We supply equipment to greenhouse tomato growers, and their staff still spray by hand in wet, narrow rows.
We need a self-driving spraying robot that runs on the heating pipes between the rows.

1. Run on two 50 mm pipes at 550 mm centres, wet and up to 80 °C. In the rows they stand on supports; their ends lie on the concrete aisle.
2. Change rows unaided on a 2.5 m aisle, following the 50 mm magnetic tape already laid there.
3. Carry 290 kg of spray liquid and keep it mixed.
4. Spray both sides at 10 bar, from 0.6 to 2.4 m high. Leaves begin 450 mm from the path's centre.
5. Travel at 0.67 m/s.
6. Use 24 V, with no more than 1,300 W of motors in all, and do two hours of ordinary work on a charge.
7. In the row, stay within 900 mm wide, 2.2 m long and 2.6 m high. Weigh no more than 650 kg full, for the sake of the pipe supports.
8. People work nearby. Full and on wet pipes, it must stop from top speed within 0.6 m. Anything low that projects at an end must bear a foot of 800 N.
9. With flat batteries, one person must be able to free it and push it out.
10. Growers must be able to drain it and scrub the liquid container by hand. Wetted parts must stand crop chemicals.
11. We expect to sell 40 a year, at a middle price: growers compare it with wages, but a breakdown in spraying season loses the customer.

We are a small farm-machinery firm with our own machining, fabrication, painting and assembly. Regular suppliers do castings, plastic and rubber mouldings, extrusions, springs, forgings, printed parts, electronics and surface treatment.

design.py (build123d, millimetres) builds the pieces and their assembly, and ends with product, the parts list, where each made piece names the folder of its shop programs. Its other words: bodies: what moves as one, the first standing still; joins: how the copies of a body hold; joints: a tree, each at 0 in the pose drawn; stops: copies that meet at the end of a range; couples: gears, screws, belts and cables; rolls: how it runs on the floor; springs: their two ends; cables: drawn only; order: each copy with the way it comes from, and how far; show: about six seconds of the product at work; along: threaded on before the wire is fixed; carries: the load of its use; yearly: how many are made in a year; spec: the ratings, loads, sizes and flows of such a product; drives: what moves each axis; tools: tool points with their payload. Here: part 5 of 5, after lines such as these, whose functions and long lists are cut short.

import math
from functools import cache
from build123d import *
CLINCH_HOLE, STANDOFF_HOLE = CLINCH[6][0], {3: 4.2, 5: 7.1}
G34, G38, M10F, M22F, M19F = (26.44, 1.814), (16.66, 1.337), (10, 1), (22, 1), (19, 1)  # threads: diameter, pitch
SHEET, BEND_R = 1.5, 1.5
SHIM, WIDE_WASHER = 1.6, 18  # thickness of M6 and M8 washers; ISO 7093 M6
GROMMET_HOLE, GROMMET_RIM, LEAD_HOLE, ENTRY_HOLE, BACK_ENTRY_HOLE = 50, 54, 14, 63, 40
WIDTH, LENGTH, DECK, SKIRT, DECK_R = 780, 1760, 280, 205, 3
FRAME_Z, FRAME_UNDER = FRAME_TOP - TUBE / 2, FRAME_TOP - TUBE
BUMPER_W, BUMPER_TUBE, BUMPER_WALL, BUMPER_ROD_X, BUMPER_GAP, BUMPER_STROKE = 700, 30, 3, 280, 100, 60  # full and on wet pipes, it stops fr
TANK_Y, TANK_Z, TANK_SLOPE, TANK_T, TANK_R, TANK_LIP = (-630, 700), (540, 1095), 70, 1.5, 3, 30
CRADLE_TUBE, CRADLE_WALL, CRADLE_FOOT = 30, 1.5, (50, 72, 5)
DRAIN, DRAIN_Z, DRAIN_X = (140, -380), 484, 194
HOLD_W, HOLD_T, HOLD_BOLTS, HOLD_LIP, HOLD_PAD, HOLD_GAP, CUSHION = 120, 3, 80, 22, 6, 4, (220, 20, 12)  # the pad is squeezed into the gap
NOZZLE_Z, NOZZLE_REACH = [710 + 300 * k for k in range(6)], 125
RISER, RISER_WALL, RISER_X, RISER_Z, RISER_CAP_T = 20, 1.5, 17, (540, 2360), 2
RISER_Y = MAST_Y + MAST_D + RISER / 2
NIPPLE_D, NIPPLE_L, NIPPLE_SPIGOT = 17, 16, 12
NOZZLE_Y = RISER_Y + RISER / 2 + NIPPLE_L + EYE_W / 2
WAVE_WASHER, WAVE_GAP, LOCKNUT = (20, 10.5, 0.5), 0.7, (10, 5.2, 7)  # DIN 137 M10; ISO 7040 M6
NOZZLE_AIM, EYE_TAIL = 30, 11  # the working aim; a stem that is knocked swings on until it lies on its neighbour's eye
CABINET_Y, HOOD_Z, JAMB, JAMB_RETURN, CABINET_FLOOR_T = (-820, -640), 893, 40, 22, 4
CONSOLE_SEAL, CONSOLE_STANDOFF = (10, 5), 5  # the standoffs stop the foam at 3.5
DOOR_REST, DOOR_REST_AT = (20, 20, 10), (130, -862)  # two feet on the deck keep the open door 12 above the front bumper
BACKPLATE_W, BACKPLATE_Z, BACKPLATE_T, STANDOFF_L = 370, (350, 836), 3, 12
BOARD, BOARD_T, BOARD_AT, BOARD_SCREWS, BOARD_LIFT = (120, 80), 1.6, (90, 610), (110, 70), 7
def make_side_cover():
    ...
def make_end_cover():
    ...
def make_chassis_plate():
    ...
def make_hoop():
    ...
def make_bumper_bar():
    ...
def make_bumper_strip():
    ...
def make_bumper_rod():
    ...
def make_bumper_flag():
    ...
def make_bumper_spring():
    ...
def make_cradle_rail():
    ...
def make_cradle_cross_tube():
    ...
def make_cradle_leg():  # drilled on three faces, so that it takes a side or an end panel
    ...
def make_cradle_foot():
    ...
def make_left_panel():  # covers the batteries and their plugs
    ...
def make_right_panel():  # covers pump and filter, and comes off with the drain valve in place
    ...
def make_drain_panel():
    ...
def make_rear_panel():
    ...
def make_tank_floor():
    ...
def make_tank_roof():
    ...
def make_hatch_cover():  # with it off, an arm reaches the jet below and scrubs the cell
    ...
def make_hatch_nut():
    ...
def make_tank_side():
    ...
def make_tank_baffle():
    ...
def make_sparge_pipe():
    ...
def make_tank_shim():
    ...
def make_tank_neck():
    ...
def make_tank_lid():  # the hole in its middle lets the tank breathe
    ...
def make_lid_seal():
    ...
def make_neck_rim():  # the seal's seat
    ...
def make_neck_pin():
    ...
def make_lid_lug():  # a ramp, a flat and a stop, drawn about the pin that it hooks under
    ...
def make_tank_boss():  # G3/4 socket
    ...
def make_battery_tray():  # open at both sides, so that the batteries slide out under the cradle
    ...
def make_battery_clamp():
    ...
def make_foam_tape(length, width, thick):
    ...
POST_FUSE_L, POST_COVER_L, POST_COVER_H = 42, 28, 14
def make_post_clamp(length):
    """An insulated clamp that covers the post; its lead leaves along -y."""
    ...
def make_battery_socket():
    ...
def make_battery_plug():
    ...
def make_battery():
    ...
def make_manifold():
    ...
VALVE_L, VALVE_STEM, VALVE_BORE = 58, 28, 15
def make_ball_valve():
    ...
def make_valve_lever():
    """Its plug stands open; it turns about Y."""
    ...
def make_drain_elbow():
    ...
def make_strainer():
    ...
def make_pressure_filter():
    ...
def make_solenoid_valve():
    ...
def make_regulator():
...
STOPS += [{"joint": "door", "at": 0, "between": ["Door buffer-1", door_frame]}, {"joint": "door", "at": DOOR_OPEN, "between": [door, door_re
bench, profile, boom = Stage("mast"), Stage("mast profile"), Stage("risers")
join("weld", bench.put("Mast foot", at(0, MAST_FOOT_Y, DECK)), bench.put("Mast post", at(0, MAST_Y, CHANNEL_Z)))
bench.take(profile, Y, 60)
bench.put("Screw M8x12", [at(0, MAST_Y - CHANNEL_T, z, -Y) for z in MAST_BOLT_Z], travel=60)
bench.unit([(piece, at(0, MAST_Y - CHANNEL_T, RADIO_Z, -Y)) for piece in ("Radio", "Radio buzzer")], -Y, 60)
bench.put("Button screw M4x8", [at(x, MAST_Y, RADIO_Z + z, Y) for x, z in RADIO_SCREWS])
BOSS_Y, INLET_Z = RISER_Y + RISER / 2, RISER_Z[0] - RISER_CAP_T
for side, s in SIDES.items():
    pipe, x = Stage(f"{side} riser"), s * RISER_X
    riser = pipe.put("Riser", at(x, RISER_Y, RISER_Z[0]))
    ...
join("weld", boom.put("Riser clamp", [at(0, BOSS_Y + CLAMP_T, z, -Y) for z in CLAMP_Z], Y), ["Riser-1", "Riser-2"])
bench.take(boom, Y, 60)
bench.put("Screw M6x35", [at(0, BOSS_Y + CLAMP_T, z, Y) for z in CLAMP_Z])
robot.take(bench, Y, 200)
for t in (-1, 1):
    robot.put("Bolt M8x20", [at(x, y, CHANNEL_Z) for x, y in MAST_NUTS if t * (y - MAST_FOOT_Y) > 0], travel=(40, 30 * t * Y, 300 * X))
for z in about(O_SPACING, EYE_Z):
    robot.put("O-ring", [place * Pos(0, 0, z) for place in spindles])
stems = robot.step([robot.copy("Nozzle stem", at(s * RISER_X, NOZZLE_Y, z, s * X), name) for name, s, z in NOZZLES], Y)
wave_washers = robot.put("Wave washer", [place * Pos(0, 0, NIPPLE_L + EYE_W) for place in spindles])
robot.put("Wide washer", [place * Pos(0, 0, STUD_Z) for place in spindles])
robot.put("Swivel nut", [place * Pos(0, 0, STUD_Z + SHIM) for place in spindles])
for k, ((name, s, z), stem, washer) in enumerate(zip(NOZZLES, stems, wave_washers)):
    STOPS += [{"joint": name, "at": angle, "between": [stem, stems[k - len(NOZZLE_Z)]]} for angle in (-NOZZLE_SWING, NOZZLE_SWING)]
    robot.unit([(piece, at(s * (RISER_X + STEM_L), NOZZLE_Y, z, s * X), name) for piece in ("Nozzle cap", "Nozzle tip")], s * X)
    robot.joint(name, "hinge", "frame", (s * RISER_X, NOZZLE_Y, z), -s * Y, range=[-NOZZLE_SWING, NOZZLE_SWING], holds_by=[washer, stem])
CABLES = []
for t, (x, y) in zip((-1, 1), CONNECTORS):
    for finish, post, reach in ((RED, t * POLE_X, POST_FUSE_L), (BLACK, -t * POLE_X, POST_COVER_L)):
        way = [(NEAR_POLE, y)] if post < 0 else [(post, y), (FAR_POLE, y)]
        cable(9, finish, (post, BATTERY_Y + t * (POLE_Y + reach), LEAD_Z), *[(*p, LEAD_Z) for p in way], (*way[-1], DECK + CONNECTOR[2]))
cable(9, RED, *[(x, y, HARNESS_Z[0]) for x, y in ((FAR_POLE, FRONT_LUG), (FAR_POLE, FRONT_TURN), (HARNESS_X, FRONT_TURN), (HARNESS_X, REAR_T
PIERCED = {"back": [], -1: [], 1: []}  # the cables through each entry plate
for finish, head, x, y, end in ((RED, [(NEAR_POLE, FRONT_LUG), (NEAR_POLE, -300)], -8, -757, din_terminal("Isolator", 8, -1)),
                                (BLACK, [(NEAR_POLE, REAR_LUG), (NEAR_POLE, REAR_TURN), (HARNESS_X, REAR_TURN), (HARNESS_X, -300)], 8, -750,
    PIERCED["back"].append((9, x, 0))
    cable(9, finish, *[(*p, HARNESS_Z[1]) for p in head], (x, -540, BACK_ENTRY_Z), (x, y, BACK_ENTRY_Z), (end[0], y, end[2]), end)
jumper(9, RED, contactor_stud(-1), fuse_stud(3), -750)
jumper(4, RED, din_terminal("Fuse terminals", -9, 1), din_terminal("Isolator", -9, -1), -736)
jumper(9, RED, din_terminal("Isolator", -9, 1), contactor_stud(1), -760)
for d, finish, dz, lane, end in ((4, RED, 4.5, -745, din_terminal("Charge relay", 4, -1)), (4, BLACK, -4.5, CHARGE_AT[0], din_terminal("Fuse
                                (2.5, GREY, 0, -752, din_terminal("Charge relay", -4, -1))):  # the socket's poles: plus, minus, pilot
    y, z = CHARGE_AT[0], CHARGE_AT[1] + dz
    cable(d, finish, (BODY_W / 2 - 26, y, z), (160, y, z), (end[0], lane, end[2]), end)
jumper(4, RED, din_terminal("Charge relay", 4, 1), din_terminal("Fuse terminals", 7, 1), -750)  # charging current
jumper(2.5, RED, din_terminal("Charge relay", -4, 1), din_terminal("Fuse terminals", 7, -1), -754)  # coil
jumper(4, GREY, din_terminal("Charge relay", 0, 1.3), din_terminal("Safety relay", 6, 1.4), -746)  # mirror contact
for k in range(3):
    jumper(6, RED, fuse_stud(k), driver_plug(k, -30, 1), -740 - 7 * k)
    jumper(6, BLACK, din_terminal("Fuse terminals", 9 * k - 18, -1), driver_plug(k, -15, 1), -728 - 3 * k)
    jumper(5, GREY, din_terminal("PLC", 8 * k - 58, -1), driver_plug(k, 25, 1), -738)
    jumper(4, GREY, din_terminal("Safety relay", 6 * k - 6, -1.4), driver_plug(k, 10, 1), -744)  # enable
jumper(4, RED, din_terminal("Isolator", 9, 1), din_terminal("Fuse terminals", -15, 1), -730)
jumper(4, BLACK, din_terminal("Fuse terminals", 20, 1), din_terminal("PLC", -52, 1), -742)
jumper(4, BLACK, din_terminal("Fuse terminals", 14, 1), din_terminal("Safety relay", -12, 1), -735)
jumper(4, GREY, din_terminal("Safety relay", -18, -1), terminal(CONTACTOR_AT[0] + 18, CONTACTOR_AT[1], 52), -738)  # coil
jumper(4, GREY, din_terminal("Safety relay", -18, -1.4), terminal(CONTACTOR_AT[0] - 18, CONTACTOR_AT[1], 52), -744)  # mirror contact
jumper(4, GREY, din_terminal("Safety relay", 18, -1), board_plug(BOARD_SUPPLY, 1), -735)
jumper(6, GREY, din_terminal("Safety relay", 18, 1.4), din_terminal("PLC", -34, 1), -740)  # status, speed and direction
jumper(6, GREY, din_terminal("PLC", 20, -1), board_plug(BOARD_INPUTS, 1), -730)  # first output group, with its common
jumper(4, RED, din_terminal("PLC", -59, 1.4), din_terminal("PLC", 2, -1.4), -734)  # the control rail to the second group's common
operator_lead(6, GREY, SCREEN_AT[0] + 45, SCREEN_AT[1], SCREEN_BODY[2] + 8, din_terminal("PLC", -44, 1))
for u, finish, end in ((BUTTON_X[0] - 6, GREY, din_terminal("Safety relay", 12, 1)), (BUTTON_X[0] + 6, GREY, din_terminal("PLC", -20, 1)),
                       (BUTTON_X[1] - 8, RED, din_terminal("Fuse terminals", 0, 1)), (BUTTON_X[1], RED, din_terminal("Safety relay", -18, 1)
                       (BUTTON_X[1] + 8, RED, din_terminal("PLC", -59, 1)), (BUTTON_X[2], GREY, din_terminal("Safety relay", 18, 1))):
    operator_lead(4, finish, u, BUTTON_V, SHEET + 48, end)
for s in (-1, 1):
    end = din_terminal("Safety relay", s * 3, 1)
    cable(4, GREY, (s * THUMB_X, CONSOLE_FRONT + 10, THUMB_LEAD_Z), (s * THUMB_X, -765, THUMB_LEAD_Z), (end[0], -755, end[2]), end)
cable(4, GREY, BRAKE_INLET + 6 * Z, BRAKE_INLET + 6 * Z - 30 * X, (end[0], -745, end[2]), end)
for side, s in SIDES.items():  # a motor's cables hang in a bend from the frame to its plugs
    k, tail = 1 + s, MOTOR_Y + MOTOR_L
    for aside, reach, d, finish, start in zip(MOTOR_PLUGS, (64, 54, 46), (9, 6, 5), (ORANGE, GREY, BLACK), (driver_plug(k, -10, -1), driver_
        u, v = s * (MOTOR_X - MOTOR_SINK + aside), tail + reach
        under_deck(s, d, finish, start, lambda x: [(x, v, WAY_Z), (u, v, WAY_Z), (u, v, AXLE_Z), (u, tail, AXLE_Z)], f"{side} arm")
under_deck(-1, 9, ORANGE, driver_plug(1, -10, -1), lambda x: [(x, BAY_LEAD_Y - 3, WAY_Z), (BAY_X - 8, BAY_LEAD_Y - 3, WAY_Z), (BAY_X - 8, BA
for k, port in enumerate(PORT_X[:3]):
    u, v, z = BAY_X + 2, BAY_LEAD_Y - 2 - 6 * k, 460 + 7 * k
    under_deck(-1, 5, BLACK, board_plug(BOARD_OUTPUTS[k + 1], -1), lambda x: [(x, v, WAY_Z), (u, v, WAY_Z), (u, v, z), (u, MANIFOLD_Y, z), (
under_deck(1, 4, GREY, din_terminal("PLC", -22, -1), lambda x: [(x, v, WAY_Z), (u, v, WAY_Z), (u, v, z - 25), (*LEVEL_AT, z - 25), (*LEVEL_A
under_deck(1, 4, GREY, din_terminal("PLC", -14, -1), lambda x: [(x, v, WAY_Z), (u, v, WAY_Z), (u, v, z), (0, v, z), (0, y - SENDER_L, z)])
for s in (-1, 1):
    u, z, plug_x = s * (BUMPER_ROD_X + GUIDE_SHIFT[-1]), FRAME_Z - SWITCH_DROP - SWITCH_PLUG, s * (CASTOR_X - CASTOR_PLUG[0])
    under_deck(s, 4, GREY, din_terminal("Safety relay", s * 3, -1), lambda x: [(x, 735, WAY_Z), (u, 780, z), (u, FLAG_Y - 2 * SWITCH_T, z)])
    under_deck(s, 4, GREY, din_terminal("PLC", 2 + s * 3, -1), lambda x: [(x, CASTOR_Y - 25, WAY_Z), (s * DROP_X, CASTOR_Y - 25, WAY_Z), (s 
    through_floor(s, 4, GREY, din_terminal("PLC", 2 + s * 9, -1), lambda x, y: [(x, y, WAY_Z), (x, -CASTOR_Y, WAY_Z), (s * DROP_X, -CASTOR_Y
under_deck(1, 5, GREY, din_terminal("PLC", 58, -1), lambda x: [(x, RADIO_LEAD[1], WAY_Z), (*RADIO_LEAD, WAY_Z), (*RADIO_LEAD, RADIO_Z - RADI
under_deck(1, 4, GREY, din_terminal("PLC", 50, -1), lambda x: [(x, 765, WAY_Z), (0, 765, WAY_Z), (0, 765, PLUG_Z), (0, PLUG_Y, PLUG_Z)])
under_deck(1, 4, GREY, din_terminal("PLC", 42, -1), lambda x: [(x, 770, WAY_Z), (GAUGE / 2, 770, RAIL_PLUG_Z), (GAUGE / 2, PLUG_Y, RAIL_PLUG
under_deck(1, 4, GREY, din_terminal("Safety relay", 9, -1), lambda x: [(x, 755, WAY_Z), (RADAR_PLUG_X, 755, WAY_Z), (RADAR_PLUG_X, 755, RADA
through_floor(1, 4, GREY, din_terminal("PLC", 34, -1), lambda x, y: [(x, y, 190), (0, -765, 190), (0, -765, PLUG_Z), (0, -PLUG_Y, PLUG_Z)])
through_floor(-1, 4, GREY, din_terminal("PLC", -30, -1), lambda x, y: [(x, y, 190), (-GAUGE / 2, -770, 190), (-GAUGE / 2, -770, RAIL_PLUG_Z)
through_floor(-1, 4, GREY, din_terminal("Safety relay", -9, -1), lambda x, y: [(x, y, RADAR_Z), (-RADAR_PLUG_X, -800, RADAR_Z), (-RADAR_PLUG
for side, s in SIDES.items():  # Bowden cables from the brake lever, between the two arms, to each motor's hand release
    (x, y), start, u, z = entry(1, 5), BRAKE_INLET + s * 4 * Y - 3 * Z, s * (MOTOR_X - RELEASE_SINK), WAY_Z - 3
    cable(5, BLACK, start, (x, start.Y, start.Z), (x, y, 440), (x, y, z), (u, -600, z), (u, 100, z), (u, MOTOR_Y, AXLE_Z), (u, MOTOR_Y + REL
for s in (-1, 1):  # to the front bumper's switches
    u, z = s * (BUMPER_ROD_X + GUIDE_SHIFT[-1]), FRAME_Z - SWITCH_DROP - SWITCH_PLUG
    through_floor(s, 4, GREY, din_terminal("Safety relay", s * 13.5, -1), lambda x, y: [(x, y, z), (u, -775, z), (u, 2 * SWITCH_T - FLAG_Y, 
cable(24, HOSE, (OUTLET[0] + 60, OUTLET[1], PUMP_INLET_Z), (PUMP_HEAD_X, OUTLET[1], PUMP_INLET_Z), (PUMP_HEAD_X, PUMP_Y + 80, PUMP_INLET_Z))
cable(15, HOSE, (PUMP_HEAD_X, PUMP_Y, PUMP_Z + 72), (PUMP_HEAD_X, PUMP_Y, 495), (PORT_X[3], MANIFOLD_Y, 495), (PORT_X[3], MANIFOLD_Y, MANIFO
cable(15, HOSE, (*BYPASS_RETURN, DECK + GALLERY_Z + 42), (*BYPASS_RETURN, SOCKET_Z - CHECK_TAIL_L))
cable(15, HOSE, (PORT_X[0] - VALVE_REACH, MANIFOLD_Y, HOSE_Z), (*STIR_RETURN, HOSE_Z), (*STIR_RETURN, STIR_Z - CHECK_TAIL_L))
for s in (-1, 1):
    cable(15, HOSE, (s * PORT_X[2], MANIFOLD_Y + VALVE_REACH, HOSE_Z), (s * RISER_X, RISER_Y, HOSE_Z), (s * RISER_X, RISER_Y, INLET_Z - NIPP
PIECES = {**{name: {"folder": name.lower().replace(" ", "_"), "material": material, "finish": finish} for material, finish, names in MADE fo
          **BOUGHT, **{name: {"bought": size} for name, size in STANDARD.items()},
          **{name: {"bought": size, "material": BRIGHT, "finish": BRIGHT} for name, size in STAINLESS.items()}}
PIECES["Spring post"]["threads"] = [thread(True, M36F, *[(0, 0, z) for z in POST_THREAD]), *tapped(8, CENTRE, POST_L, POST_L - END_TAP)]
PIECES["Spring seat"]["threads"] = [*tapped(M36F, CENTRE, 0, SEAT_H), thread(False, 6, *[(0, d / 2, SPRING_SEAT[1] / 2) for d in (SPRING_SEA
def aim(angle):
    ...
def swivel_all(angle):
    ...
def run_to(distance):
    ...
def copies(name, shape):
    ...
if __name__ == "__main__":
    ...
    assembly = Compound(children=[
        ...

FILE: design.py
        *copies("Hoop", make_hoop()),  # Hoop
        *copies("Screw M8x16", make_screw("ISO4762", 8, 16)),  # Screw M8x16
        *copies("End cover", make_end_cover()),  # End cover
        *copies("Chassis plate", make_chassis_plate()),  # Chassis plate
        *copies("Side cover", make_side_cover()),  # Side cover
        *copies("Bumper bar", make_bumper_bar()),  # Bumper bar
        *copies("Bumper rod", make_bumper_rod()),  # Bumper rod
        *copies("Tube plug 30", make_tube_plug(CRADLE_TUBE, CRADLE_WALL)),  # Tube plug 30
        *copies("Bumper plug", make_tube_plug(BUMPER_TUBE, BUMPER_WALL)),  # Bumper plug
        *copies("Bumper strip", make_bumper_strip()),  # Bumper strip
        *copies("Bumper spring", make_bumper_spring()),  # Bumper spring
        *copies("Bumper flag", make_bumper_flag()),  # Bumper flag
        *copies("Battery tray", make_battery_tray()),  # Battery tray
        *copies("Battery socket", make_battery_socket()),  # Battery socket
        *copies("Battery plug", make_battery_plug()),  # Battery plug
        *copies("Manifold", make_manifold()),  # Manifold
        *copies("Solenoid valve", make_solenoid_valve()),  # Solenoid valve
        *copies("Valve tail", make_valve_tail()),  # Valve tail
        *copies("Pressure sensor", make_sender(G38, 10, 22)),  # Pressure sensor
        *copies("Pressure filter", make_pressure_filter()),  # Pressure filter
        *copies("Regulator", make_regulator()),  # Regulator
        *copies("Gauge", make_gauge()),  # Gauge
        *copies("Wide washer", make_ring(WIDE_WASHER, 6.4, SHIM)),  # Wide washer
        *copies("Screw M6x60", make_screw("ISO4762", 6, 60)),  # Screw M6x60
        *copies("Cradle rail", make_cradle_rail()),  # Cradle rail
        *copies("Cradle cross tube", make_cradle_cross_tube()),  # Cradle cross tube
        *copies("Cradle leg", make_cradle_leg()),  # Cradle leg
        *copies("Cradle foot", make_cradle_foot()),  # Cradle foot
        *copies("Rivet nut M4", make_rivet_nut(4)),  # Rivet nut M4
        *copies("Tank floor", make_tank_floor()),  # Tank floor
        *copies("Tank boss", make_tank_boss()),  # Tank boss
        *copies("Sparge pipe", make_sparge_pipe()),  # Sparge pipe
        *copies("Riser boss", make_riser_boss()),  # Riser boss
        *copies("Riser cap", make_riser_cap()),  # Riser cap
        *copies("Agitator", make_agitator()),  # Agitator
        *copies("Tank side", make_tank_side()),  # Tank side
        *copies("Tank baffle", make_tank_baffle()),  # Tank baffle
        *copies("Tank roof", make_tank_roof()),  # Tank roof
        *copies("Tank neck", make_tank_neck()),  # Tank neck
        *copies("Neck pin", make_neck_pin()),  # Neck pin
        *copies("Neck rim", make_neck_rim()),  # Neck rim
        *copies("Hatch nut", make_hatch_nut()),  # Hatch nut
        *copies("Hatch cover", make_hatch_cover()),  # Hatch cover
        *copies("Hatch screw", make_screw("ISO7380", 6, 12)),  # Hatch screw
        *copies("Stirring tail", make_check_tail(M10F, 10, 17)),  # Stirring tail
        *copies("Return tail", make_check_tail(G34, 14, 30)),  # Return tail
        *copies("Level sensor", make_sender(G34, 14, 32)),  # Level sensor
        *copies("Ball valve", make_ball_valve()),  # Ball valve
        *copies("Valve lever", make_valve_lever()),  # Valve lever
        *copies("Strainer", make_strainer()),  # Strainer
        *copies("Tank shim", make_tank_shim()),  # Tank shim
        *copies("Button screw M6x16", make_screw("ISO7380", 6, 16)),  # Button screw M6x16
        *copies("Battery", make_battery()),  # Battery
        *copies("Post fuse", make_post_clamp(POST_FUSE_L)),  # Post fuse
        *copies("Post cover", make_post_clamp(POST_COVER_L)),  # Post cover
        *copies("Battery cushion", make_foam_tape(*CUSHION)),  # Battery cushion
        *copies("Battery clamp", make_battery_clamp()),  # Battery clamp
        *copies("Battery pad", make_foam_tape(HOLD_W - 10, 15, HOLD_PAD)),  # Battery pad
        *copies("Bolt M8x16", make_screw("ISO4017", 8, 16)),  # Bolt M8x16
        *copies("Drain elbow", make_drain_elbow()),  # Drain elbow
        *copies("Left panel", make_left_panel()),  # Left panel
        *copies("Right panel", make_right_panel()),  # Right panel
        *copies("Drain panel", make_drain_panel()),  # Drain panel
        *copies("Button screw M4x8", make_screw("ISO7380", 4, 8)),  # Button screw M4x8
        *copies("Rear panel", make_rear_panel()),  # Rear panel
        *copies("Tank lid", make_tank_lid()),  # Tank lid
        *copies("Lid lug", make_lid_lug()),  # Lid lug
        *copies("Lid seal", make_lid_seal()),  # Lid seal
        *copies("Cabinet", make_cabinet()),  # Cabinet
        *copies("Cabinet floor", make_cabinet_floor()),  # Cabinet floor
        *copies("Door frame", make_door_frame()),  # Door frame
        *copies("Cabinet header", make_cabinet_header()),  # Cabinet header
        *copies("Standoff M5x12", make_ring(STANDOFF_HOLE[5], 5, STANDOFF_L)),  # Standoff M5x12

        *copies("Back entry", make_cable_entry(BACK_ENTRY_HOLE, SHEET, PIERCED["back"])),  # Back entry
        *copies("Right entry", make_cable_entry(ENTRY_HOLE, CABINET_FLOOR_T, PIERCED[1])),  # Right entry
        *copies("Left entry", make_cable_entry(ENTRY_HOLE, CABINET_FLOOR_T, PIERCED[-1])),  # Left entry
        *copies("Brake base", make_brake_base()),  # Brake base
        *copies("Brake lever", make_brake_lever()),  # Brake lever
        *copies("Button screw M5x10", make_screw("ISO7380", 5, 10)),  # Button screw M5x10
        *copies("Backplate", make_backplate()),  # Backplate
        *copies("Standoff M3x10", make_ring(STANDOFF_HOLE[3], 3, BOARD_LIFT + BACKPLATE_T)),  # Standoff M3x10
        *copies("Clinch nut M4", make_clinch_nut(4)),  # Clinch nut M4
        *copies("Motor driver", make_motor_driver()),  # Motor driver
        *copies("Contactor", make_contactor()),  # Contactor
        *copies("Fuse block", make_fuse_block()),  # Fuse block
        *copies("DIN rail", make_din_rail()),  # DIN rail
        *copies("Isolator", make_din_unit("Isolator")),  # Isolator
        *copies("Fuse terminals", make_din_unit("Fuse terminals")),  # Fuse terminals
        *copies("Safety relay", make_din_unit("Safety relay")),  # Safety relay
        *copies("PLC", make_din_unit("PLC")),  # PLC
        *copies("Charge relay", make_din_unit("Charge relay")),  # Charge relay
        *copies("Output board", make_output_board()),  # Output board
        *copies("Screw M3x8", make_screw("ISO4762", 3, 8)),  # Screw M3x8
        *copies("Charge socket", make_charge_socket()),  # Charge socket
        *copies("Charge cap", make_charge_cap()),  # Charge cap
        *copies("Lock nut", make_thin_nut(M19F[0], 24, 4)),  # Lock nut
        *copies("Console seal", make_console_seal()),  # Console seal
        *copies("Console hood", make_console_hood()),  # Console hood
        *copies("Console floor", make_console_floor()),  # Console floor
        *copies("Standoff M5x5", make_ring(STANDOFF_HOLE[5], 5, CONSOLE_STANDOFF)),  # Standoff M5x5
        *copies("Console cheek", make_console_cheek()),  # Console cheek
        *copies("Grip lug", make_grip_lug()),  # Grip lug
        *copies("Grip", make_grip()),  # Grip
        *copies("Thumb switch", make_thumb_switch()),  # Thumb switch
        *copies("Thumb rocker", make_thumb_rocker()),  # Thumb rocker
        *copies("Screen", make_screen()),  # Screen
        *copies("Screen glass", make_screen_glass()),  # Screen glass
        *copies("Screen clamp", make_screen_clamp()),  # Screen clamp
        *copies("Start button", make_start_button()),  # Start button
        *copies("Start cap", make_start_cap()),  # Start cap
        *copies("Contact block", make_contact_block()),  # Contact block
        *copies("Power switch", make_power_switch()),  # Power switch
        *copies("Power knob", make_power_knob()),  # Power knob
        *copies("Stop button", make_stop_button()),  # Stop button
        *copies("Stop mushroom", make_stop_mushroom()),  # Stop mushroom
        *copies("Door", make_door()),  # Door
        *copies("Friction washer", make_ring(WIDE_WASHER, 6.4, SHIM)),  # Friction washer
        *copies("Door seal", make_door_seal()),  # Door seal
        *copies("Door plate", make_door_plate()),  # Door plate
        *copies("Door buffer", make_door_buffer()),  # Door buffer
        *copies("Lock", make_lock()),  # Lock
        *copies("Lock knob", make_lock_knob()),  # Lock knob
        *copies("Lock cam", make_lock_cam()),  # Lock cam
        *copies("Washer M4", make_ring(9, 4.3, 0.8)),  # Washer M4
        *copies("Screw M6x12", make_screw("ISO4762", 6, 12)),  # Screw M6x12
        *copies("Pivot washer", make_ring(12, 6.4, SHIM)),  # Pivot washer
        *copies("Door rest", make_foam_tape(*DOOR_REST)),  # Door rest
        *copies("Mast foot", make_mast_foot()),  # Mast foot
        *copies("Mast post", make_mast_post()),  # Mast post
        *copies("Mast", make_mast()),  # Mast
        *copies("Slot nut", make_slot_nut()),  # Slot nut
        *copies("Radio", make_radio()),  # Radio
        *copies("Radio buzzer", make_radio_buzzer()),  # Radio buzzer
        *copies("Riser", make_riser()),  # Riser
        *copies("Riser foot", make_riser_foot()),  # Riser foot
        *copies("Riser clamp", make_riser_clamp()),  # Riser clamp
        *copies("Riser tail", make_riser_tail()),  # Riser tail
        *copies("Screw M6x35", make_screw("ISO4762", 6, 35)),  # Screw M6x35
        *copies("Swivel spindle", make_swivel_spindle()),  # Swivel spindle
        *copies("O-ring", make_o_ring()),  # O-ring
        *copies("Nozzle stem", make_nozzle_stem()),  # Nozzle stem
        *copies("Wave washer", make_ring(*WAVE_WASHER)),  # Wave washer
        *copies("Swivel nut", make_locknut()),  # Swivel nut
        *copies("Nozzle cap", make_nozzle_cap()),  # Nozzle cap
        *copies("Nozzle tip", make_nozzle_tip()),  # Nozzle tip
    ])

product = {
    "name": "Greenhouse pipe-rail spraying robot",
    "yearly": 40,
    "pieces": PIECES,
    "bodies": BODIES,
    # The screws of the running gear, door pivots and mast have thread locker, and the pipe threads sealant; neither is listed
    "joins": JOINS,
    "joints": JOINTS,
    "stops": STOPS,
    "springs": SPRINGS,
    "couples": COUPLES,
    "drives": DRIVES,
    "rolls": {"along": [0, 1, 0], "wheels": WHEELS},
    # Its payload is the liquid in the tank.
    "tools": [{"on": "Tank floor-1", "at": [0, sum(TANK_Y) / 2, sum(TANK_Z) / 2], "payload_kg": 290}],
    "carries": [{"on": ["Cradle rail-1", "Cradle rail-2"], "newtons": 2850}],
    # Supply: two 12 V 100 Ah batteries, each with an 80 A fuse on its plus post and a keyed plug; in series they give 24 V to the isolator, on 25 mm2 leads.
    # An outside charger of 15 A feeds them through the socket, the charge relay and the 20 A fuse. Its plug links the socket's third pole to minus, which pulls the relay in (2 A fuse):
    # the charger then sees the batteries, and the relay's mirror contact holds the safe rail open, so that nothing drives off. Without the plug the socket's plus is dead.
    # Power rail, 24 V 62 A, behind the contactor: left drive, pump and right drive, each with a 40 A fuse, a 6 mm2 pair, a driver (25 A, 50 A peak) and an orange motor cable.
    # Control rail, 24 V 5 A, from a fused terminal through one pole of the power switch: PLC, screen, radio, sensors, and the PLC's second output group with the castor locks (1.2 A).
    # Safe rail, 24 V 4 A, through the other pole and the safety relay: contactor coil, the drivers' enables and the output board. Switched off, nothing draws current.
    # Safety relay inputs, a grey cable each: mushroom, four bumper switches, two radars, the brake lever's switch, the mirror contacts of contactor and charge relay, start and two thumb switches.
    # The mushroom, the bumpers, the brake lever and the leading radar's protective field of 0.8 m open the safe rail: motors stop, brakes apply, valves shut.
    # It stays open until start is pressed and let go, and the PLC drops its commands on the relay's status. A held thumb switch backs it off a pressed bumper, at a creep.
    # A radar's warning field of 2 m slows it from its top speed of 0.67 m/s, on pipes and aisle alike, to the creep of 0.15. Full and on wet pipes, it stops from top speed in 0.53 m, delays included.
    # Output board, 2.3 A, switched by the PLC's first output group: two brakes (0.5 A) and three valves (0.42 A), a black cable each. Each encoder: a grey cable to its driver.
    # A Zener clamp across each brake lets it apply in 40 ms; with the bumper's switch and the safety relay that makes 65.
    # Castor locks, 0.3 A each: their springs hold the castors straight, also with no supply; the PLC frees them on the aisle only, also while the safe rail is open.
    # PLC inputs, a grey cable each: start, the relay's status, two guide sensors, two rail sensors, level, pressure and the radio. The screen shows the litres left; an empty tank or a wrong pressure stops the spray and calls the operator.
    # Liquid: tank, shut-off valve, strainer, pump, filter, manifold. Of 18 L/min twelve nozzles take 12 and three agitators 5, which turn over 25 L/min in the tank; the regulator returns the rest. Both returns have a check valve.
    "cables": CABLES,
    "order": robot.steps,
    "show": [{"move": aim(NOZZLE_AIM), "seconds": 0.8}, {"move": run_to(900), "seconds": 2}, {"move": {**aim(-NOZZLE_AIM), **swivel_all(180)}, "seconds": 1},
             {"move": run_to(0), "seconds": 2}, {"move": {**aim(0), **swivel_all(0)}, "seconds": 0.7}],
    "spec": {"grams": 291000,
             "size": [WIDTH, None, RISER_Z[1] + RISER_CAP_T], "volts": 24, "watts": 1300, "run_hours": 2,  # all three motors at their rating; a row's mean is under half of it
             "loads": [{"on": bar, "newtons": 800, "way": listed(-Z), "at": [BUMPER_ROD_X, t * (BAR_Y + BUMPER_TUBE / 2), FRAME_Z + BUMPER_TUBE / 2]}
                       for t, bar in BUMPER_BARS.items()],  # a foot
             "flows": [{"of": "water", "bar": 0.06, "in": [*DRAIN, TANK_Z[0] - 2], "out": [DRAIN_X + VALVE_L - 3, DRAIN[1], DRAIN_Z],
                        "open": {"drain valve": -90}, "shut": {"drain valve": 0}, "bore": 12},
                       {"of": "water", "bar": 10, "in": [RISER_X, RISER_Y, INLET_Z - NIPPLE_L - 27], "out": [NOZZLE_REACH - 4, NOZZLE_Y, NOZZLE_Z[0]], "bore": 2}]},
}
